We sell home fitness equipment and need a weight bench for one user at home.
It is an adjustable bench with barbell rests, a leg developer and an arm curl attachment, for 20,000 homes a year.

1. It serves flat and inclined barbell presses, leg extensions, leg curls and arm curls.
2. It takes a 135 kg user holding a 135 kg barbell (2,700 N on the pads) and 1,350 N on the barbell rests. It takes 45 kg of plates on the leg developer, and 450 N each on the curl pad and curl handle. Nothing may take a permanent set.
3. It suits one-inch home bars, 25 to 30 mm thick with 1,000 mm clear between the plate collars, and plates with one-inch holes.
4. The barbell rests adjust by at least 350 mm, in steps of 60 mm or less.
5. The backrest locks in at least five places, from flat within 2 degrees to at least 50 degrees. The lying surface is 400 to 520 mm above the floor.
6. The head end of the backrest shifts no more than 150 mm fore and aft against the bar as the angle changes.
7. The seat tilts over at least 10 degrees, in three or more places.
8. The leg developer swings at least 90 degrees.
9. Every adjustment is made by hand, without tools, with 100 N at most. A lock must not seem locked when it isn't.
10. The curl pad comes off for leg work and stores on the bench.
11. Set up for use, moving parts included, the bench stays within 2.4 m long, 0.95 m wide and 1.7 m high. It weighs 45 kg at most.
12. It ships in pieces no longer than 1.2 m, and the buyer puts it together with hand tools.
13. It is used indoors, with sweat, and must satisfy ISO 20957 parts 1, 2 and 4.

## Design

**Keeping the shoulders under the bar**

The head end of the backrest may shift only 150 mm. With a fixed pivot, a backrest that reaches 757 mm from it and is raised from flat to 58 degrees carries its head end about 415 mm forward, so the pivot has to move.

I put the pivot on a slider that runs along a central beam. A 312 mm link joins the beam's rear end to the backrest, 230 mm from the pivot. Pushing the slider rearward stands the link up and raises the backrest. The head end then shifts 116 mm, measured at the pad's top face. Six places give about 58, 51, 44, 32, 19 and 0 degrees.

The beam rises 12 degrees toward the front, so the seat climbs 64 mm as the backrest goes flat.

**What the linkage does to its lock**

Flat is the worst place, because the link lies low. Take two thirds of the 2,700 N, 1,800 N, centred 400 mm from the pivot. The link carries 1,800 x 400 / 230 / sin 34° = 5.6 kN. Resolved along the beam, the slider is pushed forward with about 4.8 kN.

A friction clamp gripping two faces would need 4.8 / (2 x 0.15) = 16 kN, too much for a hand knob. A 10 mm pin carries the thrust at 4,800 / 78.5 = 61 MPa in shear. It bears on the beam's 3 mm wall at 4,800 / (10 x 3) = 160 MPa. I make the beam of S355, which keeps a factor of two against jolts.

The beam is 45 mm square. With all 2,700 N at the middle of a 0.96 m span it sees 650 N m, about 100 MPa. The slider is a 60 x 60 x 3 tube on two plastic liners. A bolt across the beam stops it 0.8 mm past the flat place.

**A lock that mustn't pretend**

All four sliding parts lock with the same mechanism: a hollow M16 screw with a sprung 10 mm pin inside. The user turns it back once, pulls it 12 mm and moves the part, and the pin drops into the next hole. Tightening the screw presses its nose on the inner tube and takes out the rattle.

The danger is a screw tightened between holes. The head therefore engages only the last 5 mm of the screw's hexagon, and reaches it only when the pin is through the wall. Off a hole, the head spins free. Only the curl post can still get past this, by standing on top of the pin.

**Barbell rests that rise**

Tall fixed posts with a row of hooks would be simpler. But each rest needs a backstop to catch the bar, here 156 mm long, and that can't repeat every 50 mm. So a 60 x 40 post slides in a 70 x 50 upright, with nine holes 50 mm apart.

A collar at the upright's mouth and a cap on the post's foot guide it at two spaced places. At the top setting 167 mm of post is still inside. A plastic button on the post meets the knob's screw just beyond that. If the whole bar lands on one side, the pin sees 1,350 / 78.5 = 17 MPa.

**Seat tilt**

The seat plate shares the backrest's pivot bolt. A U-bracket hangs from its front, and an L-pin joins one of four bracket holes to a loop on the slider. That tilts the seat from about level to 13 degrees. A ball plunger keeps the pin in.

**One lever for legs and arms**

A plate-loaded lever turns on a 16 mm axle in front of the front post. Shins push its low rollers and heels lift its front rollers, while a fixed pair supports the knees. All six foam rollers are 180 mm long.

The plates sit on a 25 x 2.5 peg of S355. Their centre is 169 mm out from the lever's leg, so the peg sees 450 x 169 / 906 = 84 MPa at rest.

For curls, a cable would need a guide pulley and regular wear checks. I use a rigid link from the lever's tip to a bent handlebar instead. The sloping curl pad stands on a post that drops into the front post, with five heights 40 mm apart. For leg work it lifts out and stands in a socket on the right foot, turned a quarter round. The spring clip stays on the weight peg.

**Making 20,000 a year**

- **Frame tubes:** welded steel tube, sawn, drilled and coped. Stock sections and plain mitres keep this simple. The lever arms, peg and handlebar are bent, with one radius each.
- **Brackets:** stamped, each in one thickness, with holes clear of the bends. Only the seat's U-bracket is bent from flat bar, then drilled.
- **Finish:** frames are MIG welded and powder coated. The barbell posts and curl post are zinc plated, because knob noses and pins rub on them. Their top plates have 9 mm vents for the plating baths.
- **Axle, knob screws and pins:** the axle is turned. The screws and pins are cold headed and hardened to class 8.8.
- **Plastics:** collars, liners and knob heads are moulded in PP, most tube caps in LDPE, and lever bushes in acetal. Walls are thin and even, with draft.
- **Pads:** routed 12 mm plywood, moulded foam and stapled vinyl. The pull strap is a sewn loop of webbing.
- **Bought:** bolts, nuts, washers, weld nuts, T-nuts, sintered bushes, ball plungers, staples and the spring clip.

**Putting it together**

A fully welded frame would break the 1.2 m limit, so the main frames bolt together. Each of the four main joints has two M10 carriage bolts, whose square necks need only one spanner. Across a hollow upright, even one with a 2 mm wall, they could only be tightened to 15 N m, so 15 x 2 crush sleeves are welded in. At 25 N m a bolt pulls with about 12.5 kN, and its sleeve sees 12,500 / 82 = 152 MPa.

1. Bolt the uprights to the cross brace, then fit the barbell posts and their knobs.
2. Put the slider on the beam, fit its knob and stop bolt, and bolt the beam to the brace.
3. Bolt on the front post and hang the lever.
4. Fit the link, seat frame and backrest rails, then the pads and the pull strap.
5. Add the curl pad, handle and rollers.

**Check against the brief**

1. Exercises: met, with flat and inclined places for presses, the lever's rollers for both leg exercises, and the pad and handle for arm curls.
2. Loads: to be tested. The tightest place is the slider's side at its knob nut. The 3 mm wall alone would see an estimated 275 MPa, or 300 MPa with the knob left one turn back, against a yield of 355 MPa. A jolt that doubles the load would bend it for good, so a 5 mm plate of S355 is welded under the nut. The pin's thrust acts 11.5 mm from the plate's middle, against 7.5 mm from the wall's. Even if the plate takes it all, it sees 300 x 11.5 / 7.5 x (3 / 5)² = 166 MPa, or 331 MPa in such a jolt. The knob screws are 40 mm long to make room for it. By the same sum, the whole bar on one rest would bring an upright's 1.5 mm wall to 225 MPa of its 235, so its knob nut sits on a 3 mm plate, which sees 82 MPa.
3. Bar and plates: met. The rests are 808 mm over their rubber guards, inside the bar's 1,000 mm, and their 81 mm seats take a 30 mm bar. The weight peg is 25 mm, for holes of 25.4 mm.
4. Rest height: met, 400 mm in 50 mm steps.
5. Backrest: met, with six places from 0.3 to 58 degrees and a lying surface at about 465 mm.
6. Head shift: met, 116 mm.
7. Seat: met, four places over 13 degrees.
8. Lever: met, 104 degrees with the curl pad off. With it fitted, the lever meets the pad at 85 degrees.
9. Hand adjustment: missed in two places. The seat pin can be pushed in above its loop, where the seat rests on it but can still tip up. A sprung pin held on the slider, able to enter only the bracket's holes, must replace it, with those holes moved from a straight line onto an arc round the seat's pivot. The pin's housing, its spring and the arc still have to be worked out. The curl post can also be left standing on its knob's pin, with the screw tightened below its foot. A guard that keeps it from resting there has to be worked out too. The rest is met: the knobs' springs take 26 N at most, against 100 N. From flat, the slider would need an estimated 130 N for its first 15 mm. Lifting the backrest's head instead takes about 32 N, so a pull strap reaches out from under it.
10. Storage: met, though the stored curl pad overhangs the frame's side by up to 105 mm.
11. Size: met, at about 2.1 m long with the curl handle swung right forward, 0.82 m wide and 1.50 m high. Stored the way it faces in use, the curl pad would make the bench about 1.04 m wide. Its socket therefore stands 300 mm behind the upright's centre, where the pad clears the upright when turned a quarter round. The bench is then at most 0.92 m wide, but the pad reaches 0.23 m behind the foot and makes it about 2.35 m long with the handle forward. Mass: not shown. The estimate is 44.8 kg against 45 kg, too close to trust with the tolerance on tube walls, so a built bench must be weighed before release. Uprights with a 2 mm wall would add 1.5 kg and save only 0.2 kg of crush sleeves and nut plates, which makes 44.8 + 1.5 - 0.2 = 46.1 kg. A peg for the spring clip on the left foot would add 0.35 kg, and break the limit too. The seat's new pin and the curl post's guard have to be weighed in, with 0.2 kg left for both.
12. Shipping: met. The longest piece is the beam, 1.05 m with its rear plate. Spanners and hex keys fit every bolt the buyer turns.
13. ISO 20957: to be tested, once its test loads and finger gaps have been worked out on this design. Sweat: not shown. The beam and the bare steel knob springs need a corrosion test in their final finish.

One more fault stays open: the slider's knob will mark the beam's paint along the holes, where sweat can rust it. The beam must be zinc plated like the posts, with a vent in its rear plate.

I haven't yet put the seat's new pin, the curl post's guard or the plated beam into the model that follows. It can't be released until they are in.

design.py (build123d, millimetres) builds the pieces and their assembly, and ends with product, the parts list, where each made piece names the folder of its shop programs. Part 1 of 2:

FILE: design.py
"""Adjustable weight bench with leg developer and arm curl attachment."""
from functools import cache
from math import acos, atan2, cos, degrees, radians, sin, sqrt, tan

from build123d import *


# Stock. Box tubes are (width, height, wall), round tubes (diameter, wall)
tube_r = 3  # least corner radius of welded box tube
square_50, square_45, square_40, square_25 = (50, 50, 1.5), (45, 45, 2), (40, 40, 1.5), (25, 25, 1.5)
upright_box, post_box, slider_box, beam_box = (70, 50, 1.5), (60, 40, 1.5), (60, 60, 3), (45, 45, 3)
lever_box, link_box, loop_box, rail_box = (60, 40, 2), (50, 25, 1.5), (15, 30, 2), (25, 25, 2.5)
round_25, peg_pipe, pivot_pipe, sleeve_pipe, head_pipe, hub_pipe = (25, 1.5), (25, 2.5), (22, 3.5), (30, 2), (38, 3), (60, 3)
sheet, bend_r, heavy, heavy_r = 3, 3, 4, 5  # brackets; the heavy ones take the square neck of a carriage bolt
m8_hole, pin_hole, m10_hole, frame_hole, nut_hole, peg_hole, roller_hole = 9, 10, 10.5, 11, 19, 25.4, 26  # nut_hole centres a DIN 929 M16 weld nut
play, end_play, slide_play = 0.25, 0.5, 0.4  # a side: of loose fits, between coated brackets, of a tube in its guide
draft, cap_t, cap_wall = 1, 3, 2.2  # mouldings
plug_wall, plug_len, rib_grip = 1.5, 14, 0.35  # springy tube plugs; their ribs stand that far past the bore
pip_d, pip_catch, tab_x, tab_z, tab_w = 8, 0.7, 10, 20, 12  # snap pips; a collar's is on a tab behind a notch in its skirt
vent, vent_d = (0, 0), 9  # a plate that closes a plated tube lets the baths in and out through a hole
sleeve_bore = 24.3  # foam and rubber that stretch over a 25 tube

# Rack
rack_y, foot_rear, foot_front, foot_h = 375, -328, 82, square_50[1]
upright_len, socket_len, storage_x = 835, 122, -300  # stored a quarter turn round, the curl pad just clears the upright
brace_z, brace_bolts, beam_bolts, lip = 176, 45, 40, 14
rack_plate, beam_plate = (120, 50), (110, 45)
crush_pipe, crush_hole = (15, 2), 15.4  # sleeves that carry the pull of the rack bolts across the uprights
brace_half = rack_y - upright_box[1] / 2 - sheet
knob_drop = 50  # from the top of a tube to its knob
post_z, post_len = 568, 602
post_holes = range(117, 518, 50)
screw_z, screw_pilot = 9, 2.7  # screws of the bottom cap
post_stop_z, post_stop_d, post_stop_t, post_stop_len = 95, 20, 2.5, 6  # a button that ends the lift just past the last hole
cradle_t, cradle_r, cradle_w, cradle_slope, guard_top, guard_side = 6, 9, 50, 25, 5, 4
cradle_seat, cradle_back, cradle_lip = (-50, 42), (156, 60), (60, 75)  # ends of the seat; (length, bend) of each leg
collar_wall, collar_skirt, socket_skirt, collar_lip = 2.4, 24, 20, 10

# Beam, slider and backrest linkage; places along the beam are from its rear end
beam_x, beam_slope, beam_len = square_45[0] / 2 + heavy, 12, 1033
slider_s, slider_len, liner_len, pip_in = 457, 390, 30, 10
index_holes = (-100, -50, 0, 70, 140, 208)  # slider's places, 58 degrees to flat
index_d = 12  # lets the pin in while the slider's weight takes up the play of its liners
overrun, stop_head = 0.8, 16  # with the pin still over the flat place's hole, the slider meets the head of a bolt through the beam
pivot_at, strut_slope = (-126, 112), 45  # on the slider
clevis_s, clevis_t, clevis_r, clevis_gap, clevis_eye = 25, 5, 7.5, 62, 21.5
link_len, link_short, head_short = 312, 3, 14  # between centres; link tubes stop short of them
rail_y, rail_ends, rail_link, rail_screws = 70, (-15, 705), 230, (85, 660)
strap_len, strap_w, strap_t = 190, 25, 2  # the pull strap reaches 80 past the backrest's head
bush_d, bush_flange_d, bush_flange, bush_len = 15, 20, 2.5, 16  # standard flanged bush for a 10 bolt
saddle_s, saddle_bolts = 1013, (-50, 0)

# Seat; places are from the pivot
seat_slope, seat_plate, seat_plate_x, seat_window, seat_window_x = 4, (280, 160), 215, (140, 50), 185
seat_screws, seat_screw_y = (135, 288), 68
ear_end = 264  # the ears run on under the plate as ribs, up to the bracket
bracket_w, bracket_gap, bracket_drop, bracket_tab = 42, 66, 168, seat_plate[1] / 2
bracket_holes = (21.5, 44.5, 67.5, 90.5)  # below the seat plate, level to 13 degrees
loop_x, loop_len = 159, 56

# Front post and leg lever; places on the lever are from its axle
front_x, front_len, foot_plate, sleeve_z, sleeve_len = 1071, 610, (90, 150), 462, 56
axle_out, axle_z, axle_d, axle_len, axle_thread, axle_core = 51, 545, 16, 56, 16, 8.5
lever_clevis_r = 6  # inside the bends of its S355 sheet
hub_len, hub_bush_len, lever_gap = 50, 18, axle_len + 0.4  # the gap leaves room for the coat; the screws draw the cheeks onto the axle
lever_r, arm_corner, arm_bend, arm_tip = 150, 232, 25, 218
arm_holes, handle_at, handle_clevis_w, handle_gap, handle_eye = (148, 186), 202, 26, 38, 19
leg_x, leg_corner, leg_bend, leg_end, leg_roller = 19, -233, 15, -427, -400
peg_z, peg_corner, peg_bend, peg_r, peg_len = -352, 89, 25, 50, 240  # pegs take standard 1 inch plates
peg_collar_d, peg_collar_at, bumper_t, bumper_len, cone_len = 48, 42, 10, 18, 18
clip_wire, clip_turns, clip_leg, clip_at = 4, 8 / 3, 80, 150  # the spring clip for the plates is kept on the weight peg
roller_d, roller_waist, roller_len, roller_edge = 100, 88, 180, 10
roller_cap_d, roller_cap_face, roller_cap_stem = 70, 48, 26

# Arm curl
curl_z, curl_len, curl_slope, curl_plate, curl_screw_y = 403, 333.5, 44, (80, 100), 36
curl_holes = range(80, 241, 40)
lug_w, lug_h = 6, 10  # the corners of the curl post's plug
curl_link_len, curl_link_slope, head_len, bar_bush_len = 214, 19, 80, 14
bar_corner, bar_bend, bar_r, bar_leg, grip_wall = 90, 12, 75, 150, 2.5

# Pull-pin knobs, from the face of the inner tube outward, and L-pins
knob_d, knob_h, knob_z, knob_wall, knob_neck, knob_flutes, slider_knob_rim = 56, 26, 30, 3, 27, 12, 9
nut_plate_w, slider_nut_plate_t = 40, 5  # plates that stiffen the walls under the weld nuts
barrel_d, barrel_pitch, barrel_thread, barrel_core, barrel_head, barrel_len, barrel_flats = 16, 1.5, 27, 15, 29, 40, 19
barrel_bore, barrel_depth, barrel_eye = 10.2, 30.5, 6.5
knob_mouth, knob_mesh = 23.5, 5  # the head's round mouth clears the barrel's hexagon; its socket takes only the hexagon's end
tip_d, tip_len, tip_guide, step_d, tail_d, tail_hole, tail_grip, knob_pull = 10, 11, 8, 7.6, 6, 5.9, 12, 12
pin_d, pin_r, pin_handle, pin_tip = 9.5, 12, 28, 8.5
plunger_d, plunger_len, ball_d, ball_stroke, ball_out = 6, 7, 5, 1.6, 1.1  # a standard press-fit ball plunger; its ball stands 1.1 out of the L-pin
knob_spring, knob_coils, knob_free = (9.7, 0.9), 6, 26.5  # (outside diameter, wire), active coils and free length: 6 to 26 N
drill_cone = 0.6  # rise of a drill's point per mm of radius

# Pads: plywood, foam and vinyl cloth
# A cover is sewn with darts at its corners and a lining laps its margin; both are drawn smooth and flush
pad_t, pad_r, board_t, cloth, wrap, t_nut_d, staple_pitch = 55, 22, 12, 1, 20, 10, 25
roll_d, roll_len, roll_edge, roll_x = 100, 514, 10, -134


def mirrored(half):
    """A whole outline from its half on one side of the x axis."""
    return half + [(x, -y, r) for x, y, r in reversed(half)]


def oblong(length, width, r):
    return mirrored([(-length / 2, -width / 2, r), (length / 2, -width / 2, r)])


# Outlines as (x, y, corner radius)
back_plan = mirrored([(12, -128, 38), (757, -128, 58)])
seat_plan = mirrored([(66, -132, 40), (393, -192, 45)])
curl_plan = mirrored([(roll_x - 25, -250, 24), (-88, -250, 40), (132, -154, 36), (132, -42, 24), (41, -42, 4)])
back_nose = (84, 40)  # length and drop of the backrest's rounded lower end
back_screws = [(x, y) for x in rail_screws for y in (-rail_y, rail_y)]
seat_holes = [(x, y) for x in seat_screws for y in (-seat_screw_y, seat_screw_y)]
curl_screws = [(0, -curl_screw_y), (0, curl_screw_y)]
pad_z = rail_box[1] / 2  # from the pivot to the undersides of the pads
ear_outline = [(-15, 2, 12.5), (15, -73, 22), (116, -28, 60), (ear_end, -6, 6), (ear_end, pad_z - sheet, 0), (77, pad_z - sheet, 0), (52, -20, 12), (-3, 18, 12.5)]
gusset_outline = [(0, 0, 0), (78, 0, 0), (78, 5, 0), (20, 63, 0), (10, 63, 0)]  # laps the strut's side
link_cheek = [(-20, 12.5, 0), (-13, 36.5, 16), (13, 36.5, 16), (20, 12.5, 0)]  # widened at its foot for the link's thrust
handle_cheek = [(x, handle_eye + handle_clevis_w / 2, handle_clevis_w / 2 - 0.5) for x in (-handle_clevis_w / 2, handle_clevis_w / 2)]
lever_cheek = [(-97, 12, 3), (-88, 33, 8), (-35, 44, 4), (-35, 86, 34), (35, 86, 34), (35, 22, 25), (-10, 13, 3), (-10, lever_clevis_r + sheet, 0)]
saddle_cheek = [(-68, 48, 5), (-30, 56, 60), (4, 88, 10), (15.3, 92, 2), (33, 9, 0)]
bracket_y = (bracket_gap + sheet) / 2
bracket_line = [(-bracket_tab, -sheet / 2), (-bracket_y, -sheet / 2), (-bracket_y, sheet / 2 - bracket_drop),
                (bracket_y, sheet / 2 - bracket_drop), (bracket_y, -sheet / 2), (bracket_tab, -sheet / 2)]

# Sizes that follow
strut_len = (pivot_at[1] - slider_box[1] / 2) / sin(radians(strut_slope))
link_top_len = 2 * (rail_y - rail_box[0] / 2 - bush_flange - play)
link_low_len, eye_len = (gap - 2 * (bush_flange + end_play) for gap in (clevis_gap, handle_gap))
ear_y = rail_y - rail_box[0] / 2 - end_play - sheet  # the seat's ears turn on the bolt, between the rails and the bushes
pivot_len = 2 * (ear_y - end_play - bush_flange)
stop_s = slider_s + index_holes[-1] + overrun + slider_len / 2 + cap_t + stop_head / 2
brace_gap, beam_gap = upright_box[0] + 2 * end_play, beam_box[0] + 2 * end_play  # between lips and cheeks
beam_plate_gap = square_45[0] + 4 * end_play
leg_top = (leg_x + (-lever_box[0] / 2 - leg_corner) * tan(radians(leg_bend)), -lever_box[0] / 2)
peg_rear, peg_end_d = bumper_t - axle_out, peg_pipe[0] - 2 * peg_pipe[1] - 0.4
knob_spring_len = barrel_depth + drill_cone * (barrel_bore - knob_spring[0]) / 2 - tip_guide
step_z, tail_z = barrel_depth + drill_cone * (barrel_bore - step_d) / 2 - knob_pull, barrel_len + tail_grip
knob_pin_profile = [(0, -tip_len), (tip_d / 2 - 1, -tip_len), (tip_d / 2, 1.5 - tip_len), (tip_d / 2, tip_guide), (step_d / 2, tip_guide), (step_d / 2, step_z),
                    (tail_d / 2, step_z), (tail_d / 2, tail_z - 0.5), (tail_d / 2 - 0.5, tail_z), (0, tail_z)]
ball_z = ball_out - ball_d / 2  # the ball's centre, from the pin's skin
knee_tube_len, roller_tube_len = (2 * roller_len + w for w in (sleeve_len, lever_box[1]))
rack_bolt_holes = [(x, 0) for x in (-brace_bolts, 0, brace_bolts)]
beam_bolt_holes = [(x, 0) for x in (-beam_bolts, beam_bolts)]
MIN, MAX = (Align.CENTER, Align.CENTER, Align.MIN), (Align.CENTER, Align.CENTER, Align.MAX)


def tilted(x, z, angle):
    """A frame at x, z whose x axis rises by angle."""
    return Pos(x, 0, z) * Rot(0, -angle, 0)


def toward(point, length, angle):
    return point[0] + length * cos(radians(angle)), point[1] + length * sin(radians(angle))


def cradle_line(longer=0):
    rear, front = ((x, cradle_t / 2) for x in cradle_seat)
    return [toward(rear, cradle_back[0] + longer, 180 - cradle_back[1]), rear, front, toward(front, cradle_lip[0] + longer, cradle_lip[1])]


arm_line = [(12, 0), (arm_corner, 0), toward((arm_corner, 0), arm_tip, arm_bend)]
leg_line = [(leg_x, leg_end), (leg_x, leg_corner), toward(leg_top, 10, 90 - leg_bend)]
peg_line = [(peg_rear, peg_z), (peg_corner, peg_z), toward((peg_corner, peg_z), peg_len, peg_bend)]
bar_end = toward((bar_corner, 0), bar_leg, bar_bend)
bar_line = [(-bar_end[0], bar_end[1]), (-bar_corner, 0), (bar_corner, 0), bar_end]
grip_line = [(head_len / 2 + cap_t + play, 0), (bar_corner, 0), bar_end]
arm_roller_holes = [toward((arm_corner, 0), s, arm_bend) for s in arm_holes]


# Features that many pieces share
def rounded(outline):
    with BuildSketch() as face:
        Polygon(*[(x, y) for x, y, _ in outline], align=None)
        for x, y, r in outline:
            if r:
                fillet(face.vertices().sort_by_distance((x, y, 0))[0], r)
    return face.sketch


def corner_r(wall):
    return max(tube_r, 1.5 * wall)


def box_section(w, h, wall):
    with BuildSketch() as section:
        RectangleRounded(w, h, corner_r(wall))
        RectangleRounded(w - 2 * wall, h - 2 * wall, corner_r(wall) - wall, mode=Mode.SUBTRACT)
    return section.sketch


def ring(d, wall):
    with BuildSketch() as section:
        Circle(d / 2)
        if wall:
            Circle(d / 2 - wall, mode=Mode.SUBTRACT)
    return section.sketch


def tube(size, start, end, plane=Plane.XY):
    """A length of box or round tube along the plane's normal."""
    with BuildPart() as part:
        with BuildSketch(plane.offset(start)):
            add(box_section(*size) if len(size) == 3 else ring(*size))
        extrude(amount=end - start)
    return part.part


def bent(section, line, r):
    """A section swept along a line in the XZ plane, with its corners bent to r."""
    with BuildPart() as part:
        with BuildLine(Plane.XZ):
            path = FilletPolyline(*line, radius=r)
        way = Vector(line[1][0] - line[0][0], 0, line[1][1] - line[0][1])
        with BuildSketch(Plane((line[0][0], 0, line[0][1]), x_dir=way.cross(Vector(0, 1, 0)), z_dir=way)):
            add(section)
        sweep()
    return part.part


def holes(plane, points, d, square=False, both=True):
    """Pierces the piece that is being built, to both sides of the plane or along its normal only."""
    with BuildSketch(plane) as pattern:
        with Locations(*points):
            RectangleRounded(d, d, 0.5) if square else Circle(d / 2)
    extrude(pattern.sketch, amount=100, dir=plane.z_dir, both=both, mode=Mode.SUBTRACT)


def plate(outline, t=sheet):
    with BuildPart() as part:
        with BuildSketch():
            add(rounded(outline))
        extrude(amount=t)
    return part.part


def channel(gap, cheek, t=sheet, r=bend_r):
    """A U of sheet with its back on z = 0; cheek is the outline of both legs in x and z."""
    with BuildPart() as part:
        with BuildSketch(Plane.YZ):
            with Locations((0, 150)):
                RectangleRounded(gap + 2 * t, 300, r + t)
                RectangleRounded(gap, 300 - 2 * t, r, mode=Mode.SUBTRACT)
        extrude(amount=150, both=True)
        with BuildSketch(Plane.XZ):
            add(rounded([(cheek[-1][0], -1, 0), *reversed(cheek), (cheek[0][0], -1, 0)]))
        extrude(amount=gap, both=True, mode=Mode.INTERSECT)
    return part.part


def drafted(w, h, r, z, length, angle, mode=Mode.ADD):
    """Adds or cuts a rounded block that narrows by angle on its way from z."""
    with BuildSketch(Plane.XY.offset(z)) as base:
        RectangleRounded(w, h, r)
    extrude(base.sketch, amount=length, taper=angle, mode=mode)


def turned(profile):
    """A solid of revolution about z from (radius, z) points."""
    with BuildPart() as part:
        with BuildSketch(Plane.XZ):
            add(rounded([(*p, 0)[:3] for p in profile]))
        revolve(axis=Axis.Z)
    return part.part


def lean(length):
    return length * tan(radians(draft))


def rib(length):
    """A plug's grip rib, of radius 1 at its root, with a lead-in."""
    return turned([(0, 0), (1, 0), (1 - lean(length) / 2, length - 4), (0.3, length - 1), (0, length - 1)])


def stem(pipe, length):
    """The profile of a hollow plug for a round tube: up the outside from z = 0 and down the inside."""
    r = pipe[0] / 2 - pipe[1] - play
    return [(r, 0), (r - lean(length) / 2, length), (r - plug_wall, length), (r - plug_wall - lean(length) / 2, 0)]


def stem_ribs(pipe, length):
    with PolarLocations(pipe[0] / 2 - pipe[1] + rib_grip - 1, 6):
        add(rib(length))


def pip(box, x, side, z):
    """A pip that snaps into a hole in a box tube's side: square toward -z, ramped toward +z."""
    with BuildPart() as part:
        Cone(pip_d / 2 - play, pip_d / 2 - play - 0.05, 1.5, align=MIN)
        split(bisect_by=Plane(tilted(0, 1.5, -14)), keep=Keep.BOTTOM)
    return Plane((x, side * (box[1] / 2 - box[2] + pip_catch - 1.5), z), x_dir=(0, 0, 1), z_dir=(0, side, 0)) * part.part


# Rack
def make_foot():
    with BuildPart() as part:
        add(tube(square_50, foot_rear, foot_front, Plane.YZ))
        holes(Plane.XY, [(storage_x, 0)], vent_d)  # drains the socket
    return part.part


def make_upright():
    with BuildPart() as part:
        add(tube(upright_box, 0, upright_len))
        holes(Plane.XZ, [(0, brace_z - foot_h + z) for z in (-brace_bolts, brace_bolts)], crush_hole)
        holes(Plane.ZY, [(upright_len - knob_drop, 0)], nut_hole, both=False)
        holes(Plane.ZX, [(upright_len - tab_z, tab_x)], pip_d, both=False)
    return part.part


def make_socket():
    with BuildPart() as part:
        add(tube(square_50, 0, socket_len))
        holes(Plane.ZX, [(socket_len - tab_z, tab_x)], pip_d, both=False)
    return part.part


def make_crush_sleeve():  # welded flush into the upright
    return cross_tube(crush_pipe, upright_box[1])


def nut_plate(t):
    with BuildPart() as part:
        add(plate(oblong(nut_plate_w, nut_plate_w, 4), t))
        holes(Plane.XY, [(0, 0)], nut_hole)
    return part.part


def make_upright_nut_plate():
    return nut_plate(sheet)


def make_slider_nut_plate():
    return nut_plate(slider_nut_plate_t)


def make_brace():
    with BuildPart() as part:
        add(tube(square_45, -brace_half, brace_half, Plane.ZX))
        holes(Plane.YZ, beam_bolt_holes, frame_hole)
    return part.part


def lips(length):
    return [(-length / 2, lip, 3), (length / 2, lip, 3)]


def make_brace_plate():
    with BuildPart() as part:
        add(channel(brace_gap, lips(rack_plate[0])))
        holes(Plane.XY, rack_bolt_holes, frame_hole, square=True)
    return part.part


def make_rack_backing_plate():
    with BuildPart() as part:
        add(plate(oblong(*rack_plate, 6), heavy))
        holes(Plane.XY, rack_bolt_holes, frame_hole, square=True)
    return part.part


def make_beam_backing_plate():
    with BuildPart() as part:
        add(plate(oblong(*beam_plate, 6), heavy))
        holes(Plane.XY, beam_bolt_holes, frame_hole, square=True)
    return part.part


def make_barbell_post():
    with BuildPart() as part:
        add(tube(post_box, 0, post_len + 30))
        split(bisect_by=Plane(tilted(0, post_len, -cradle_slope)), keep=Keep.BOTTOM)
        holes(Plane.ZY, [(z, 0) for z in (post_stop_z, *post_holes)], frame_hole, both=False)
        holes(Plane.XZ, [(0, screw_z)], screw_pilot)
    return part.part


def cradle_strip(top=0, side=0):
    """The cradle's shape, grown on its top and round its edge."""
    under, over, half = -cradle_t / 2, cradle_t / 2 + top, cradle_w / 2 + side
    with BuildPart() as part:
        add(bent(rounded(mirrored([(under, -half, 0), (over, -half, 0)])), cradle_line(side), cradle_r + cradle_t / 2))
        across = part.edges().filter_by(GeomType.LINE).filter_by(lambda e: abs(e.length - cradle_t - top) < 0.01).sort_by(Axis.X)
        fillet(across[:2] + across[-2:], half - 0.5)
    return part.part


@cache
def make_cradle():
    with BuildPart() as part:
        add(cradle_strip())
        holes(Plane.XY, [vent], vent_d)
    return part.part


@cache
def make_cradle_guard():
    """The rubber skin that keeps the barbell off the steel."""
    with BuildPart() as part:
        add(cradle_strip(guard_top, guard_side))
        seat = part.faces().filter_by(Plane.XY).sort_by(Axis.Z)[-1]
        fillet(seat.edges().sort_by(Axis.Y)[0], guard_side)
        add(cradle_strip(), mode=Mode.SUBTRACT)
    return part.part


def collar(box, skirt):
    """Caps a tube at z = 0, snaps into its side and guides a tube that is 10 smaller; drawn upside down."""
    w, h, wall = box
    with BuildPart() as part:
        out = 2 * (collar_wall + lean(skirt))
        drafted(w + out, h + out, tube_r + out / 2, skirt, -skirt - cap_t, draft)
        fillet(part.edges().group_by(Axis.Z)[0], 1.5)
        drafted(w + 2 * play, h + 2 * play, tube_r, 0, skirt, -draft, Mode.SUBTRACT)
        with Locations((tab_x, -h / 2, 0)):
            Box(tab_w, 10, skirt, align=MIN, mode=Mode.SUBTRACT)
        drafted(w - 2 * (wall + play), h - 2 * (wall + play), tube_r - wall + 0.5, 0, collar_lip, 2 * draft)
        with BuildSketch():
            with Locations((tab_x, wall + play + collar_wall / 2 - h / 2)):
                Rectangle(tab_w, collar_wall)
        extrude(amount=tab_z + tab_w / 2, taper=draft / 2)
        add(pip(box, tab_x, -1, tab_z))
        drafted(w - 10 + 2 * slide_play, h - 10 + 2 * slide_play, 2, -cap_t, cap_t + collar_lip, -draft / 2, Mode.SUBTRACT)
    return part.part


def make_guide_collar():
    return collar(upright_box, collar_skirt)


def make_socket_liner():  # slots in its corners let the curl post's plug through
    bore, slot = square_50[0] - 2 * square_50[2], lug_w + 2 * slide_play
    with BuildPart() as part:
        add(collar(square_50, socket_skirt))
        with BuildSketch(Plane.XY.offset(-cap_t)):
            with GridLocations(bore - slot, bore - slot, 2, 2):
                RectangleRounded(slot, slot, 1)
        extrude(amount=cap_t + collar_lip, taper=-draft / 2, mode=Mode.SUBTRACT)
    return part.part


def cup(box, length, flange, t, over=0):
    """A flange whose hollow shank slips into a box tube."""
    w, h, wall = box
    a, b = (v - 2 * (wall + play) for v in (w, h))
    with BuildPart() as part:
        drafted(w + over, h + over, tube_r, 0, -flange, 0)
        fillet(part.edges().group_by(Axis.Z)[0], flange / 3)
        drafted(a, b, 1.5, 0, length, draft / 2)
        drafted(a - 2 * t, b - 2 * t, 1, 0, length, -draft / 2, Mode.SUBTRACT)
        fillet(part.edges(Select.LAST).group_by(Axis.Z)[0], 0.8)
    return part.part

def plug(box, grip=rib_grip):
    """A cap whose thin walls spring inward, and press two ribs a side on the tube."""
    a, b = (v / 2 - box[2] + grip - 1 for v in box[:2])
    with BuildPart() as part:
        add(cup(box, plug_len, plug_wall, plug_wall))
        with GridLocations(2 * a, b, 2, 2):
            add(rib(plug_len))
        with GridLocations(a, 2 * b, 2, 2):
            add(rib(plug_len))
    return part.part


@cache
def make_foot_cap():
    return plug(square_50)


def make_arm_cap():
    return plug(lever_box)


def make_rail_cap():
    return plug(rail_box, 0.25)


def post_plug():
    return cup(post_box, 2 * screw_z, cap_t, cap_wall, over=upright_box[0] - 2 * upright_box[2] - post_box[0] - 2 * slide_play)


def make_post_cap():  # its rim slides in the upright
    with BuildPart() as part:
        add(post_plug())
        holes(Plane.XZ, [(0, screw_z)], screw_pilot)
    return part.part


def make_post_stop():
    """Pressed into the post's rear face, where the upright's wall keeps it in; its rim meets the knob's barrel."""
    r, seat, n = post_stop_d / 2, frame_hole / 2 + 0.05, post_stop_len
    return turned([(0, -post_stop_t), (r - lean(post_stop_t), -post_stop_t), (r, 0), (seat, 0), (seat, n / 2), (seat - 0.6, n),
                   (seat - cap_wall, n), (seat - cap_wall - lean(n), 0), (0, 0)])


# Beam, slider, seat and backrest
def make_beam():
    with BuildPart() as part:
        add(tube(beam_box, -10, beam_len, Plane.YZ))
        split(bisect_by=Plane(tilted(0, 0, -90 - beam_slope)))
        holes(Plane.XZ, [(slider_s + s, 0) for s in index_holes], index_d, both=False)
        holes(Plane.XZ, [(saddle_s + s, 0) for s in saddle_bolts], frame_hole)
        holes(Plane.XZ, [(stop_s, 0)], m10_hole)
    return part.part


def make_beam_plate():
    with BuildPart() as part:
        add(channel(beam_plate_gap, lips(beam_plate[0]), heavy, heavy))
        holes(Plane.XY, beam_bolt_holes, frame_hole, square=True)
    return part.part

def clevis(gap, cheek, eye, t=sheet, r=bend_r, d=m10_hole):
    with BuildPart() as part:
        add(channel(gap, cheek, t, r))
        holes(Plane.XZ, [(0, eye)], d)
    return part.part


def make_link_clevis():
    return clevis(clevis_gap, link_cheek, clevis_eye, clevis_t, clevis_r)


def make_slider():
    with BuildPart() as part:
        add(tube(slider_box, -slider_len / 2, slider_len / 2, Plane.YZ))
        holes(Plane.XZ, [(0, 0)], nut_hole, both=False)
        holes(Plane.XZ, [(s * (slider_len / 2 - pip_in), 0) for s in (-1, 1)], pip_d)
    return part.part


def make_slider_liner():
    """An even wall bears on the beam with its whole face; two ramped pips snap into the slider's holes."""
    w, _, wall = slider_box
    out, bore = w - 2 * wall - 2 * play, beam_box[0] + 2 * slide_play
    with BuildPart() as part:
        drafted(w, w, corner_r(wall), 0, -cap_t, 0)
        drafted(out, out, 5, 0, liner_len, draft / 2)
        drafted(bore, bore, 2, liner_len, -liner_len - cap_t, -draft / 2, Mode.SUBTRACT)
        add([pip(slider_box, 0, side, pip_in) for side in (-1, 1)])
    return part.part


def coped(box, start, end, copes):
    """A box tube along x, notched for cross tubes given as (x, diameter)."""
    with BuildPart() as part:
        add(tube(box, start, end, Plane.YZ))
        for x, d in copes:
            holes(Plane.XZ, [(x, 0)], d)
    return part.part


def make_strut():
    with BuildPart() as part:
        add(coped(link_box, link_short, strut_len + 20, [(0, pivot_pipe[0])]))
        split(bisect_by=Plane(tilted(strut_len, 0, strut_slope)))
    return part.part


def make_gusset():
    return plate(gusset_outline)


def cross_tube(pipe, length):
    return tube(pipe, -length / 2, length / 2, Plane.ZX)


def make_pivot_tube():
    return cross_tube(pivot_pipe, pivot_len)


def make_pin_loop():
    return cross_tube(loop_box, loop_len)


def make_link():
    return coped(link_box, link_short, link_len - link_short, [(0, pivot_pipe[0]), (link_len, pivot_pipe[0])])


def make_link_top_tube():
    return cross_tube(pivot_pipe, link_top_len)


def make_link_low_tube():
    return cross_tube(pivot_pipe, link_low_len)


def make_rail():
    with BuildPart() as part:
        add(tube(rail_box, *rail_ends, Plane.YZ))
        holes(Plane.XZ, [(0, 0), (rail_link, 0)], m10_hole)
        holes(Plane.XY, [(x, 0) for x in rail_screws], m8_hole)
    return part.part


def make_pull_strap():
    """A loop of webbing, drawn flat; a backrest screw clamps its ends."""
    with BuildPart() as part:
        add(plate(oblong(strap_len, strap_w, 3), strap_t))
        holes(Plane.XY, [((strap_w - strap_len) / 2, 0)], m8_hole)
    return part.part


def make_seat_plate():
    with BuildPart() as part:
        with BuildSketch():
            with Locations((seat_plate_x, 0)):
                RectangleRounded(*seat_plate, 6)
            with Locations((seat_window_x, 0)):
                RectangleRounded(*seat_window, 6, mode=Mode.SUBTRACT)
        extrude(amount=sheet)
        holes(Plane.XY, seat_holes, m8_hole)
    return part.part


def make_seat_ear():
    with BuildPart() as part:
        add(plate(ear_outline))
        holes(Plane.XY, [(0, 0)], m10_hole)
    return part.part


def make_seat_bracket():
    with BuildPart() as part:
        add(bent(rounded(oblong(sheet, bracket_w, 0)), bracket_line, bend_r + sheet / 2))
        holes(Plane.YZ, [(0, -z) for z in bracket_holes], pin_hole)
        holes(Plane.XY, [(-seat_screw_y, 0), (seat_screw_y, 0)], m8_hole)
    return part.part


# Front post and leg lever
def make_front_post():
    with BuildPart() as part:
        add(tube(square_50, 0, front_len))
        holes(Plane.ZY, [(front_len - knob_drop, 0)], nut_hole, both=False)
        holes(Plane.ZX, [(front_len - tab_z, tab_x)], pip_d, both=False)
    return part.part


def make_foot_plate():
    return plate(oblong(*foot_plate, 8))


def make_saddle():
    with BuildPart() as part:
        add(channel(beam_gap, saddle_cheek, heavy, heavy_r))
        holes(Plane.XZ, [(x, beam_box[1] / 2 + heavy) for x in saddle_bolts], frame_hole, square=True)
    return part.part


def make_roller_sleeve():
    return cross_tube(sleeve_pipe, sleeve_len)


def make_lever_clevis():
    return clevis(lever_gap, lever_cheek, axle_out, r=lever_clevis_r)


def make_axle():  # tapped M10 at both ends
    with BuildPart() as part:
        Cylinder(axle_d / 2, axle_len)
        chamfer(part.edges().filter_by(GeomType.CIRCLE), 0.5)
        Hole(axle_core / 2)
        with Locations(*[Rot(a, 0, 0) * Pos(0, 0, axle_len / 2) for a in (0, 180)]):
            Hole(5, axle_thread)
    return part.part


def make_hub():
    return cross_tube(hub_pipe, hub_len)


def make_hub_bush():
    """A flange with a journal and a ring of fins. It slips into the bored hub, and the clevis keeps it in."""
    r, bore, t, n = hub_pipe[0] / 2, (axle_d + play) / 2, (axle_len - hub_len) / 2 - end_play, hub_bush_len
    seat = r - hub_pipe[1] - 0.1
    with BuildPart() as part:
        add(turned([(bore, -t), (r, -t), (r, 0), (seat - 3.5, 0), (seat - 3.5 - lean(n) / 2, n), (seat - 3.5 - cap_wall, n), (seat - 3.5 - cap_wall - lean(n), 0),
                    (bore + 2.4 + lean(n), 0), (bore + 2.4, n), (bore + 0.6 * lean(n), n)]))
        with BuildSketch():
            with PolarLocations((seat + bore + 1) / 2, 12):
                Rectangle(seat - bore - 1, 2)
        extrude(amount=n - 2, taper=draft / 2)
    return part.part


def make_arm():
    with BuildPart() as part:
        add(bent(box_section(*lever_box), arm_line, lever_r))
        holes(Plane.XZ, [(0, 0)], hub_pipe[0])
        holes(Plane.XZ, arm_roller_holes, roller_hole)
    return part.part


def make_leg():
    with BuildPart() as part:
        add(bent(box_section(*lever_box), leg_line, lever_r))
        split(bisect_by=Plane.XY.offset(leg_top[1]), keep=Keep.BOTTOM)
        holes(Plane.XZ, [(leg_x, leg_roller)], roller_hole)
        holes(Plane.YZ, [(0, peg_z)], peg_hole)
    return part.part


def make_weight_peg():
    return bent(ring(*peg_pipe), peg_line, peg_r)


def make_peg_end():  # welded flush into the weight peg, to back the bumper
    return tube((peg_end_d, 0), 0, sheet)


def make_peg_collar():
    return tube((peg_collar_d, (peg_collar_d - peg_hole) / 2), 0, sheet)


def make_cone_cap():
    r = peg_pipe[0] / 2
    with BuildPart() as part:
        add(turned([(0, -cone_len), (5, -cone_len, 3), (r, -3, 4), (r, 0), *stem(peg_pipe, plug_len), (r - 4.4, -6), (3.9, plug_wall - cone_len), (0, plug_wall - cone_len)]))
        stem_ribs(peg_pipe, plug_len)
    return part.part


def make_bumper():
    """The lever's rest stop; its floor takes the fall of the plates."""
    r = sleeve_bore / 2
    return turned([(0, -bumper_t), (r + 2.6, -bumper_t, 2.5), (r + 2.9, bumper_len), (r, bumper_len), (r, 0), (0, 0)])


def make_handle_clevis():
    return clevis(handle_gap, handle_cheek, handle_eye, d=pin_hole)


def make_roller_tube():
    return cross_tube(round_25, roller_tube_len)


def make_knee_tube():
    return cross_tube(round_25, knee_tube_len)


@cache
def make_foam_roller():
    r, bore = roller_d / 2 + 1, sleeve_bore / 2
    return turned([(bore, 0), (r, 0, roller_edge), (roller_waist / 2, roller_len / 2), (r, roller_len, roller_edge), (bore, roller_len)])


@cache
def make_roller_cap():
    """A dished button with a ribbed face, on a springy stem that is pressed into the roller tube."""
    r, face, t = roller_cap_d / 2, roller_cap_face / 2, plug_wall
    with BuildPart() as part:
        add(turned([(0, -t), (face, -t), (face + 1, -4), (face + 4, -4, 3), (r, -t), (r, 0), (r - 1.5, 0), (face + 3.5, t - 4), (face + 2.2, t - 4), (face + 1.2, 0),
                    *stem(round_25, roller_cap_stem), (0, 0)]))
        stem_ribs(round_25, roller_cap_stem)
        with BuildSketch(Plane.XY.offset(-t)):
            Circle(5)
            with PolarLocations(face / 2 + 3.5, 20):
                Rectangle(face - 8, 1)
        extrude(amount=-0.8)
    return part.part


# Arm curl
def make_curl_post():
    with BuildPart() as part:
        add(tube(square_40, 0, curl_len + 30))
        split(bisect_by=Plane(tilted(0, curl_len, -curl_slope)), keep=Keep.BOTTOM)
        holes(Plane.ZY, [(z, 0) for z in curl_holes], frame_hole, both=False)
        holes(Plane.XZ, [(0, pip_in)], pip_d)
    return part.part


def make_curl_plug():  # snaps into the curl post's foot; its four corners slide in the front post
    w, _, wall = square_40
    rim, shank = square_50[0] - 2 * (square_50[2] + slide_play), w - 2 * (wall + play)
    with BuildPart() as part:
        drafted(rim, rim, 1.5, 0, -lug_h, draft / 2)
        drafted(rim - 2 * cap_wall, rim - 2 * cap_wall, 1, -lug_h, lug_h - cap_t, draft / 2, Mode.SUBTRACT)
        add(turned([(0, -lug_h), (1.8, -lug_h), (2, -cap_t), (0, -cap_t)]))  # the sprue is cut off here
        with BuildSketch():
            with PolarLocations(w / 2 + lug_w, 4):
                RectangleRounded(2 * lug_w, rim - 2 * lug_w, 0.5)
        extrude(amount=-lug_h, taper=-draft / 2, mode=Mode.SUBTRACT)
        drafted(shank, shank, 1.5, 0, 2 * pip_in, draft / 2)
        drafted(shank - 2 * cap_wall, shank - 2 * cap_wall, 1, 0, 2 * pip_in, -draft / 2, Mode.SUBTRACT)
        add([pip(square_40, 0, side, pip_in) for side in (-1, 1)])
    return part.part


def make_curl_plate():
    with BuildPart() as part:
        add(plate(oblong(*curl_plate, 6), heavy))
        holes(Plane.XY, curl_screws, m8_hole)
        holes(Plane.XY, [vent], vent_d)
    return part.part


def make_curl_link():
    return coped(square_25, link_short, curl_link_len - head_short, [(0, pivot_pipe[0]), (curl_link_len, head_pipe[0])])


def make_curl_eye():
    return cross_tube(pivot_pipe, eye_len)


def make_curl_head():
    return cross_tube(head_pipe, head_len)


def make_bar_bush():
    """It slips into the head, and the grip keeps it in."""
    r, bore, n = head_pipe[0] / 2, round_25[0] / 2 + slide_play, bar_bush_len
    seat = r - head_pipe[1] - play
    return turned([(bore, -cap_t), (r, -cap_t), (r, 0), (seat, 0), (seat - 0.6 * lean(n), n), (bore + 0.6 * lean(n + cap_t), n)])


def make_handlebar():
    return bent(ring(*round_25), bar_line, bar_r)


def make_grip():
    with BuildPart() as part:
        add(bent(ring(round_25[0] + 2 * grip_wall, 0), [*grip_line[:2], toward(bar_end, 2 * grip_wall, bar_bend)], bar_r))
        fillet(part.faces().filter_by(GeomType.PLANE).sort_by(Axis.X)[-1].edges(), 2 * grip_wall)
        add(bent(ring(sleeve_bore, 0), grip_line, bar_r), mode=Mode.SUBTRACT)
    return part.part


# Knobs and pins
def make_knob_barrel():
    """A hollow screw that guides the pin; its nose at z = 0 clamps the inner tube."""
    bore, eye = barrel_bore / 2, barrel_eye / 2
    with BuildPart() as part:
        add(turned([(0, 0), (barrel_d / 2, 0), (barrel_d / 2, barrel_thread), (barrel_core / 2, barrel_thread), (barrel_core / 2, barrel_head), (0, barrel_head)]))
        with BuildSketch(Plane.XY.offset(barrel_head)):
            RegularPolygon(barrel_flats / 2, 6, major_radius=False)
        extrude(amount=barrel_len - barrel_head)
        add(turned([(0, 0), (bore, 0), (bore, barrel_depth), (eye, barrel_depth + drill_cone * (bore - eye)), (eye, barrel_len), (0, barrel_len)]), mode=Mode.SUBTRACT)
    return part.part


def make_knob_pin():
    """The spring pushes its tip into a hole of the inner tube, its step ends the pull, and its knurled tail carries the knob."""
    return turned(knob_pin_profile)


def make_knob_spring():
    return tube(knob_spring, 0, knob_spring_len)


def knob_head(rim):
    """Off a hole it spins free. Its socket reaches the barrel only once the pin is through the wall, so the pin locks however the head is turned."""
    r, top, neck, w, boss, core = knob_d / 2, knob_z + knob_h, knob_neck / 2, knob_wall, 5.5, 2.6
    roof, socket_z = top - w, barrel_len - knob_mesh
    with BuildPart() as part:
        add(turned([(0, knob_z), (neck, knob_z), (neck + lean(knob_h), roof), (r - w - 0.5 - lean(rim), roof, 0.8), (r - w - 0.5, top - rim),
                    (r, top - rim), (r - lean(rim), top, 4), (0, top)]))
        with BuildSketch(Plane.XY.offset(knob_z)):
            Circle(knob_mouth / 2)
        extrude(amount=socket_z - knob_z, taper=draft, mode=Mode.SUBTRACT)
        with BuildSketch(Plane.XY.offset(socket_z)):
            RegularPolygon(barrel_flats / 2 + play, 6, major_radius=False)
        extrude(amount=roof - socket_z, taper=draft, mode=Mode.SUBTRACT)
        add(turned([(core, barrel_len), (boss, barrel_len), (boss + lean(knob_h), roof), (core - lean(knob_h), roof)]))
        with BuildSketch(Plane.XY.offset(roof)):
            with PolarLocations((r + neck - w) / 2, 6):
                Rectangle(r - neck - 1, 1.6)
        extrude(amount=w + 2 - rim, taper=draft / 2)
    return part.part


@cache
def fluted_head():
    with BuildPart() as part:
        add(knob_head(knob_h))
        with PolarLocations(knob_d / 2 + 3.4, knob_flutes, 180 / knob_flutes):
            with Locations((0, 0, knob_z)):
                Cone(5, 5 + lean(knob_h), knob_h, align=MIN, mode=Mode.SUBTRACT)
    return part.part


def drilled(head):
    """The cored hole is opened to a straight seat for the pin's tail."""
    return head - turned([(0, barrel_len), (tail_hole / 2, barrel_len), (tail_hole / 2, tail_z), (0, tail_z + drill_cone * tail_hole / 2)])


def make_knob():
    return drilled(fluted_head())


def make_slider_knob():
    return drilled(knob_head(slider_knob_rim))


def pin_line(grip):
    """An L-pin for a clevis of that width, which is centred on x = 0."""
    return [(-grip / 2 - pin_r - 1, -pin_handle), (-grip / 2 - pin_r - 1, 0), (ball_x(grip) + pin_tip, 0)]


def ball_x(grip):
    return grip / 2 + ball_d


def lock_pin(grip):
    """A reamed hole right through its tip takes the ball plunger that keeps it in."""
    with BuildPart() as part:
        add(bent(ring(pin_d, 0), pin_line(grip), pin_r))
        chamfer(part.faces().filter_by(GeomType.PLANE).edges(), 1)
        holes(Plane.XY, [(ball_x(grip), 0)], plunger_d)
    return part.part


def make_seat_pin():
    return lock_pin(bracket_gap + 2 * sheet)


def make_handle_pin():
    return lock_pin(handle_gap + 2 * sheet)


# Pads
def inset(plan, by):
    with BuildSketch() as face:
        add(rounded(plan))
        if by:
            offset(amount=-by)
    return face.sketch


def slab(plan, skin):
    """A pad's shape, less a skin all round."""
    with BuildPart() as part:
        with BuildSketch(Plane.XY.offset(skin)):
            add(inset(plan, skin))
        extrude(amount=pad_t - 2 * skin)
        fillet(part.edges().group_by(Axis.Z)[-1], pad_r - skin)
    return part.part


@cache
def back_shape(skin):
    """A slab whose end at the pivot falls away in an arc."""
    x, top, (length, drop) = back_plan[0][0], pad_t - skin, back_nose
    with BuildPart() as part:
        add(slab(back_plan, skin))
        with BuildSketch(Plane.XZ):
            with BuildLine():
                arc = ThreePointArc((x + length, top + 0.3), (x + 0.3 * length + skin / 2, top - drop / 4), (x - 1 + skin, top - drop))
                Polyline(arc @ 1, (x - 1, top + 9), (x + length, top + 9), arc @ 0)
            make_face()
        extrude(amount=300, both=True, mode=Mode.SUBTRACT)
    return part.part


@cache
def seat_shape(skin):
    return slab(seat_plan, skin)


roll_z = pad_t + 1 - roll_d / 2


def roll(skin):
    with BuildPart() as part:
        with Locations((roll_x, 0, roll_z)):
            Cylinder(roll_d / 2 - skin, roll_len - 2 * skin, rotation=(90, 0, 0))
        fillet(part.edges().filter_by(GeomType.CIRCLE), roll_edge - skin)
    return part.part

@cache
def curl_shape(skin):
    with BuildPart() as part:
        add(roll(skin))
        add(split(slab(curl_plan, skin), Plane.YZ.offset(roll_x), mode=Mode.PRIVATE))
    return part.part


# The flat of the curl pad's back, up to the roll; the cover is stapled all round it
curl_back_plan = mirrored([(roll_x + roll_d / 2, -248, 0), *curl_plan[2:5]])


def board(plan, screws):
    with BuildPart() as part:
        with BuildSketch(Plane.XY.offset(cloth)):
            add(inset(plan, cloth))
        extrude(amount=board_t)
        holes(Plane.XY, screws, t_nut_d)
    return part.part


def cushion(shape, plan):
    with BuildPart() as part:
        add(shape(cloth))
        with BuildSketch(Plane.XY.offset(cloth)):
            add(inset(plan, cloth))
        extrude(amount=board_t, mode=Mode.SUBTRACT)
    return part.part


def cover(shape, plan):
    with BuildPart() as part:
        add(shape(0))
        add(shape(cloth), mode=Mode.SUBTRACT)
        with BuildSketch():
            add(inset(plan, wrap))
        extrude(amount=cloth, mode=Mode.SUBTRACT)
    return part.part


def backing(plan, screws):
    with BuildPart() as part:
        with BuildSketch():
            add(inset(plan, wrap))
        extrude(amount=cloth)
        holes(Plane.XY, screws, t_nut_d)
    return part.part


def make_back_board():
    return board(back_plan, back_screws)


def make_back_foam():
    return cushion(back_shape, back_plan)


def make_back_cover():
    return cover(back_shape, back_plan)


def make_back_lining():
    return backing(back_plan, back_screws)


def make_seat_board():
    return board(seat_plan, seat_holes)


def make_seat_foam():
    return cushion(seat_shape, seat_plan)


def make_seat_cover():
    return cover(seat_shape, seat_plan)


def make_seat_lining():
    return backing(seat_plan, seat_holes)


def make_curl_board():
    return board(curl_plan, curl_screws)


def make_curl_foam():
    return cushion(curl_shape, curl_plan)


def make_curl_cover():
    return split(cover(curl_shape, curl_back_plan), Plane.XY)


def make_roll_cover():
    """The underside of the roll, sewn all round to the curl cover."""
    return split(roll(0) - roll(cloth), Plane.XY, Keep.BOTTOM)


def make_curl_lining():
    return backing(curl_back_plan, curl_screws)


# Bought parts. Bolts bear on z = 0 with the shank toward -z
washer_t, m8_washer_t, nut_h, weld_nut_h, pilot_d, pilot_h, thread_len = 2, 1.6, 8.4, 13, 18.8, 1.8, 26
link_bolt_len, link_thread = 90, 18  # it ends just past its nut, and its short thread keeps clear of the bushes


def bolt(head, d, length):
    with BuildPart() as part:
        Cylinder(d / 2, length, align=MAX)
        chamfer(part.edges().group_by(Axis.Z)[0], 0.6)
        add(head)
    return part.part


def dome(d, h, rim):
    with BuildPart() as part:
        with BuildSketch(Plane.XZ):
            with BuildLine():
                Polyline((0, h), (0, 0), (d / 2, 0), (d / 2, rim))
                TangentArc((0, h), (d / 2, rim), tangent=(1, 0))
            make_face()
        revolve(axis=Axis.Z)
    return part.part

def hexagon(flats, h, bore=0):
    with BuildPart() as part:
        with BuildSketch():
            RegularPolygon(flats / 2, 6, major_radius=False)
        extrude(amount=h)
        r = flats / 2
        add(turned([(bore / 2, 0), (r - 0.1, 0), (1.2 * r, r / 8), (1.2 * r, h - r / 8), (r - 0.1, h), (bore / 2, h)]), mode=Mode.INTERSECT)
    return part.part


@cache
def make_carriage_bolt(length):
    with BuildPart() as part:
        add(bolt(dome(24, 5.4, 0.8), 10, length))
        Box(10, 10, 3.6, align=MAX)
    return part.part


@cache
def make_button_screw(d, length):
    with BuildPart() as part:
        add(bolt(dome(1.75 * d, 0.58 * d, 0.08 * d), d, length))
        with BuildSketch(Plane.XY.offset(0.2 * d)):
            RegularPolygon((d // 2 + 1) / 2, 6, major_radius=False)
        extrude(amount=d, mode=Mode.SUBTRACT)
    return part.part


def pivot_bolt(blank, length, threaded=thread_len):
    """The plain shank is drawn at the middle of its h13 band, which is its play in the bushes."""
    return blank - tube((12, 1.05), threaded - length, 0)


def make_stop_bolt():
    with BuildPart() as part:
        add(bolt(tube((stop_head, 0), 0, 10), 10, 60))
        with BuildSketch(Plane.XY.offset(5)):
            RegularPolygon(4, 6, major_radius=False)
        extrude(amount=5, mode=Mode.SUBTRACT)
    return part.part


@cache
def make_weld_nut():
    with BuildPart() as part:
        add(hexagon(24, weld_nut_h, barrel_d))
        add(tube((pilot_d, (pilot_d - barrel_d) / 2), -pilot_h, 0))
    return part.part


@cache
def make_lock_nut():
    with BuildPart() as part:
        add(hexagon(16, nut_h, 10))
        add(turned([(5, nut_h), (7.5, nut_h), (7.5, 11.4, 1), (5, 11.4)]))
    return part.part


@cache
def make_t_nut():
    return turned([(4, 1.2), (11, 1.2), (11, 0), (t_nut_d / 2, 0), (t_nut_d / 2, -11), (4, -11)])


@cache
def make_staple():
    with BuildPart() as part:
        Box(10, 1, 9, align=MIN)
        with Locations((0, 0, 0.6)):
            Box(8.8, 1, 9, align=MIN, mode=Mode.SUBTRACT)
    return part.part


@cache
def make_pivot_bush():
    bore, r, end = 5, bush_d / 2 + 0.025, bush_len - bush_flange
    return turned([(bore, -bush_flange), (bush_flange_d / 2, -bush_flange), (bush_flange_d / 2, 0), (r, 0), (r, end - 0.4), (r - 0.4, end), (bore, end)])


@cache
def make_ball_plunger():
    """The case, with its rolled lip at z = 0 and its press allowance; the spring inside is not drawn."""
    r, bore, floor = plunger_d / 2 + 0.02, ball_d / 2 + 0.05, -ball_d
    mouth = sqrt(ball_stroke * (ball_d - ball_stroke))
    return turned([(0, -plunger_len), (r - 0.4, -plunger_len), (r, 0.6 - plunger_len), (r, -0.8), (ball_d / 2, 0), (mouth, 0), (bore, -0.5), (bore, floor), (0, floor)])


def make_spring_clip():
    """A coil that grips a peg, and opens when its crossed legs are squeezed."""
    pitch = clip_wire + 0.3
    with BuildPart() as part:
        with BuildLine() as path:
            coil = Helix(pitch, pitch * clip_turns, (peg_pipe[0] + clip_wire) / 2 - 0.04)
            Line(coil @ 0 - coil % 0 * clip_leg, coil @ 0)
            Line(coil @ 1, coil @ 1 + coil % 1 * clip_leg)
        with BuildSketch(Plane(coil @ 0 - coil % 0 * clip_leg, z_dir=coil % 0)):
            Circle(clip_wire / 2)
        sweep(path=path.wire())
    return part.part


if __name__ == "__main__":
    SIDES = (-1, 1)  # the seated user's right and left
    FLIP, AHEAD, ASTERN = Rot(180, 0, 0), Rot(0, 90, 0), Rot(0, -90, 0)

    def outward(s, y):
        """At y on side s, with z pointing away from the middle."""
        return Pos(0, s * y, 0) * Rot(-90 * s, 0, 0)

    def both_ends(frame, length):
        """The two mouths of a cross tube, with z pointing in."""
        return [frame * outward(s, length / 2) * FLIP for s in SIDES]

    # Rack
    racks = [Pos(0, s * rack_y, 0) for s in SIDES]
    upright_top = foot_h + upright_len
    posts = [r * Pos(0, 0, post_z) for r in racks]
    brace = Pos(0, 0, brace_z)
    rack_face = rack_y + upright_box[1] / 2
    foot_caps = [r * Pos(x, 0, foot_h / 2) * turn for r in racks for x, turn in ((foot_rear, AHEAD), (foot_front, ASTERN))]
    post_screws = [p * Pos(0, 0, screw_z) * outward(s, post_box[1] / 2) for p in posts for s in SIDES]

    # Beam and the triangle of backrest, link and slider
    beam = tilted(beam_x, brace_z, beam_slope)
    slider = beam * Pos(slider_s, 0, 0)
    link_foot = (beam * Pos(clevis_s, 0, beam_box[1] / 2 + clevis_eye)).position
    pivot = (slider * Pos(pivot_at[0], 0, pivot_at[1])).position
    span = pivot - link_foot
    span_slope = degrees(atan2(span.Z, span.X))
    back_slope = degrees(acos((rail_link**2 + span.length**2 - link_len**2) / (2 * rail_link * span.length))) - span_slope
    back = tilted(pivot.X, pivot.Z, -back_slope) * Rot(0, 0, 180)
    link_head = (back * Pos(rail_link, 0, 0)).position
    link = tilted(link_foot.X, link_foot.Z, degrees(atan2(link_head.Z - link_foot.Z, link_head.X - link_foot.X)))
    seat = tilted(pivot.X, pivot.Z, seat_slope)
    strut = slider * tilted(*pivot_at, -strut_slope)
    bracket = seat * Pos(seat_screws[1], 0, pad_z - sheet) * Rot(0, 0, 90)
    saddle = beam * Pos(saddle_s, 0, beam_box[1] / 2 + heavy) * FLIP
    liners = [slider * Pos(-slider_len / 2, 0, 0) * AHEAD, slider * Pos(slider_len / 2, 0, 0) * ASTERN]

    # Front post, lever and curl attachment
    front, front_half, front_top = Pos(front_x, 0, 0), square_50[0] / 2, sheet + front_len
    lever = Pos(front_x + front_half + axle_out, 0, axle_z)
    arm, peg = lever * tilted(arm_corner, 0, arm_bend), lever * tilted(peg_corner, peg_z, peg_bend)
    handle_clevis = arm * Pos(handle_at, 0, lever_box[0] / 2)
    handle_pin = (handle_clevis * Pos(0, 0, handle_eye)).position
    curl_link = tilted(handle_pin.X, handle_pin.Z, 180 - curl_link_slope)
    bar = Pos((curl_link * Pos(curl_link_len, 0, 0)).position)
    curl_top = tilted(front_x, curl_z + curl_len, -curl_slope)
    sleeve = Pos(front_x - front_half - sleeve_pipe[0] / 2, 0, sleeve_z)
    roller_tubes = [sleeve, arm * Pos(arm_holes[0], 0, 0), lever * Pos(leg_x, 0, leg_roller)]
    rollers = [t * outward(s, w / 2 + play) for t, w in zip(roller_tubes, (sleeve_len, lever_box[1], lever_box[1])) for s in SIDES]
    roller_caps = [r * Pos(0, 0, roller_len) * FLIP for r in rollers]
    arm_caps = [arm * Pos(arm_tip, 0, 0) * ASTERN, lever * Pos(leg_x, 0, leg_end)]
    cone_cap = peg * Pos(peg_len, 0, 0) * ASTERN
    bushes = [*both_ends(link, link_low_len), *both_ends(Pos(link_head), link_top_len), *both_ends(Pos(pivot), pivot_len), *both_ends(curl_link, eye_len)]

    # Knobs: the face under the weld nut, and its distance from the inner tube
    knob_seats = [*[(r * Pos(-upright_box[0] / 2 - sheet, 0, upright_top - knob_drop) * ASTERN, (upright_box[0] - post_box[0]) / 2 + sheet) for r in racks],
                  (slider * outward(-1, slider_box[0] / 2 + slider_nut_plate_t), (slider_box[0] - beam_box[0]) / 2 + slider_nut_plate_t),
                  (front * Pos(-front_half, 0, front_top - knob_drop) * ASTERN, front_half - square_40[0] / 2)]
    knobs = [face * Pos(0, 0, -gap) for face, gap in knob_seats]
    knob_heads = ["Knob-1", "Knob-2", "Slider knob-1", "Knob-3"]
    pins = [bracket * Pos(0, 0, -bracket_holes[1]), Pos(handle_pin) * Rot(0, 0, -90) * Rot(90, 0, 0)]
    detents = [p * Pos(ball_x(gap + 2 * sheet), 0, pin_d / 2) for p, gap in zip(pins, (bracket_gap, handle_gap))]

    # Bolts: the face under the head, and the length from there to the nut's washer.
    # Rack bolts run through crush sleeves and take 25 N m; the lock nuts of the pivots are left just free
    rail_face, clevis_face = rail_y + rail_box[0] / 2 + washer_t, clevis_gap / 2 + clevis_t + washer_t
    saddle_face = beam_gap / 2 + heavy
    rack_bolts = [(brace * Pos(0, 0, z) * outward(s, rack_face + heavy), upright_box[1] + heavy + sheet) for s in SIDES for z in (-brace_bolts, brace_bolts)]
    frame_bolts = [*[(brace * Pos(-square_45[0] / 2 - heavy, y, 0) * ASTERN, square_45[0] + 2 * heavy) for y in (-beam_bolts, beam_bolts)],
                   *[(beam * Pos(saddle_s + x, 0, 0) * outward(-1, saddle_face), 2 * saddle_face) for x in saddle_bolts]]
    pivot_bolts = [(Pos(p) * outward(-1, y), 2 * y - washer_t) for p, y in ((pivot, rail_face), (link_head, rail_face), (link_foot, clevis_face))]
    stop_bolt = beam * Pos(stop_s, 0, 0) * outward(-1, beam_box[0] / 2)
    stop_nut = stop_bolt * Pos(0, 0, -beam_box[0]) * FLIP * Rot(0, 0, 90)
    axle_screws = [lever * outward(s, lever_gap / 2 + sheet + washer_t) for s in SIDES]
    nut_washers = [head * Pos(0, 0, -grip) * FLIP for head, grip in rack_bolts + frame_bolts + pivot_bolts]
    head_washers = [head * Pos(0, 0, -washer_t) for head in [h for h, _ in pivot_bolts] + axle_screws]

    # Pads: their frame, plan of the back, screws, and what each screw passes through
    back_pad, seat_pad, curl_pad = back * Pos(0, 0, pad_z), seat * Pos(0, 0, pad_z), curl_top * Pos(0, 0, heavy)
    pads = [(back_pad, back_plan, back_screws, [rail_box[1]] * 3 + [rail_box[1] + strap_t]), (seat_pad, seat_plan, seat_holes, [sheet] * 2 + [2 * sheet] * 2),
            (curl_pad, curl_back_plan, curl_screws, [heavy] * 2)]
    t_nuts = [pad * Pos(x, y, cloth + board_t) for pad, _, screws, _ in pads for x, y in screws]
    pad_washers = [pad * Pos(x, y, -t) * FLIP for pad, _, screws, under in pads for (x, y), t in zip(screws, under)]
    pad_screws = [w * Pos(0, 0, m8_washer_t) for w in pad_washers]
    staple_lines = [inset(plan, wrap / 2 + 2).wire() for _, plan, _, _ in pads]
    staple_counts = [round(rim.length / staple_pitch) for rim in staple_lines]
    staples = [pad[0] * Location(Plane(rim @ t, x_dir=rim % t, z_dir=(0, 0, 1))) for pad, rim, count in zip(pads, staple_lines, staple_counts)
               for t in [(k + 0.5) / count for k in range(count)]]

    assembly = Compound(children=[
        *[r * Pos(0, 0, foot_h / 2) * make_foot() for r in racks],  # Foot
        *[r * Pos(0, 0, foot_h) * make_upright() for r in racks],  # Upright
        racks[0] * Pos(storage_x, 0, foot_h) * make_socket(),  # Socket-1
        *[r * Pos(0, 0, brace_z + z) * make_crush_sleeve() for r in racks for z in (-brace_bolts, brace_bolts)],  # Crush sleeve
        *[knob_seats[n][0] * Pos(0, 0, -sheet) * make_upright_nut_plate() for n in (0, 1)],  # Upright nut plate
        peg * Pos(clip_at, 0, 0) * AHEAD * Rot(0, 0, 240) * make_spring_clip(),  # Spring clip-1
        *[p * make_foot_cap() for p in foot_caps],  # Foot cap
        *[p * FLIP * make_socket_liner() for p in (racks[0] * Pos(storage_x, 0, foot_h + socket_len), front * Pos(0, 0, front_top))],  # Socket liner
        brace * make_brace(),  # Brace-1
        *[brace * outward(s, brace_half) * Rot(0, 0, 90) * make_brace_plate() for s in SIDES],  # Brace plate
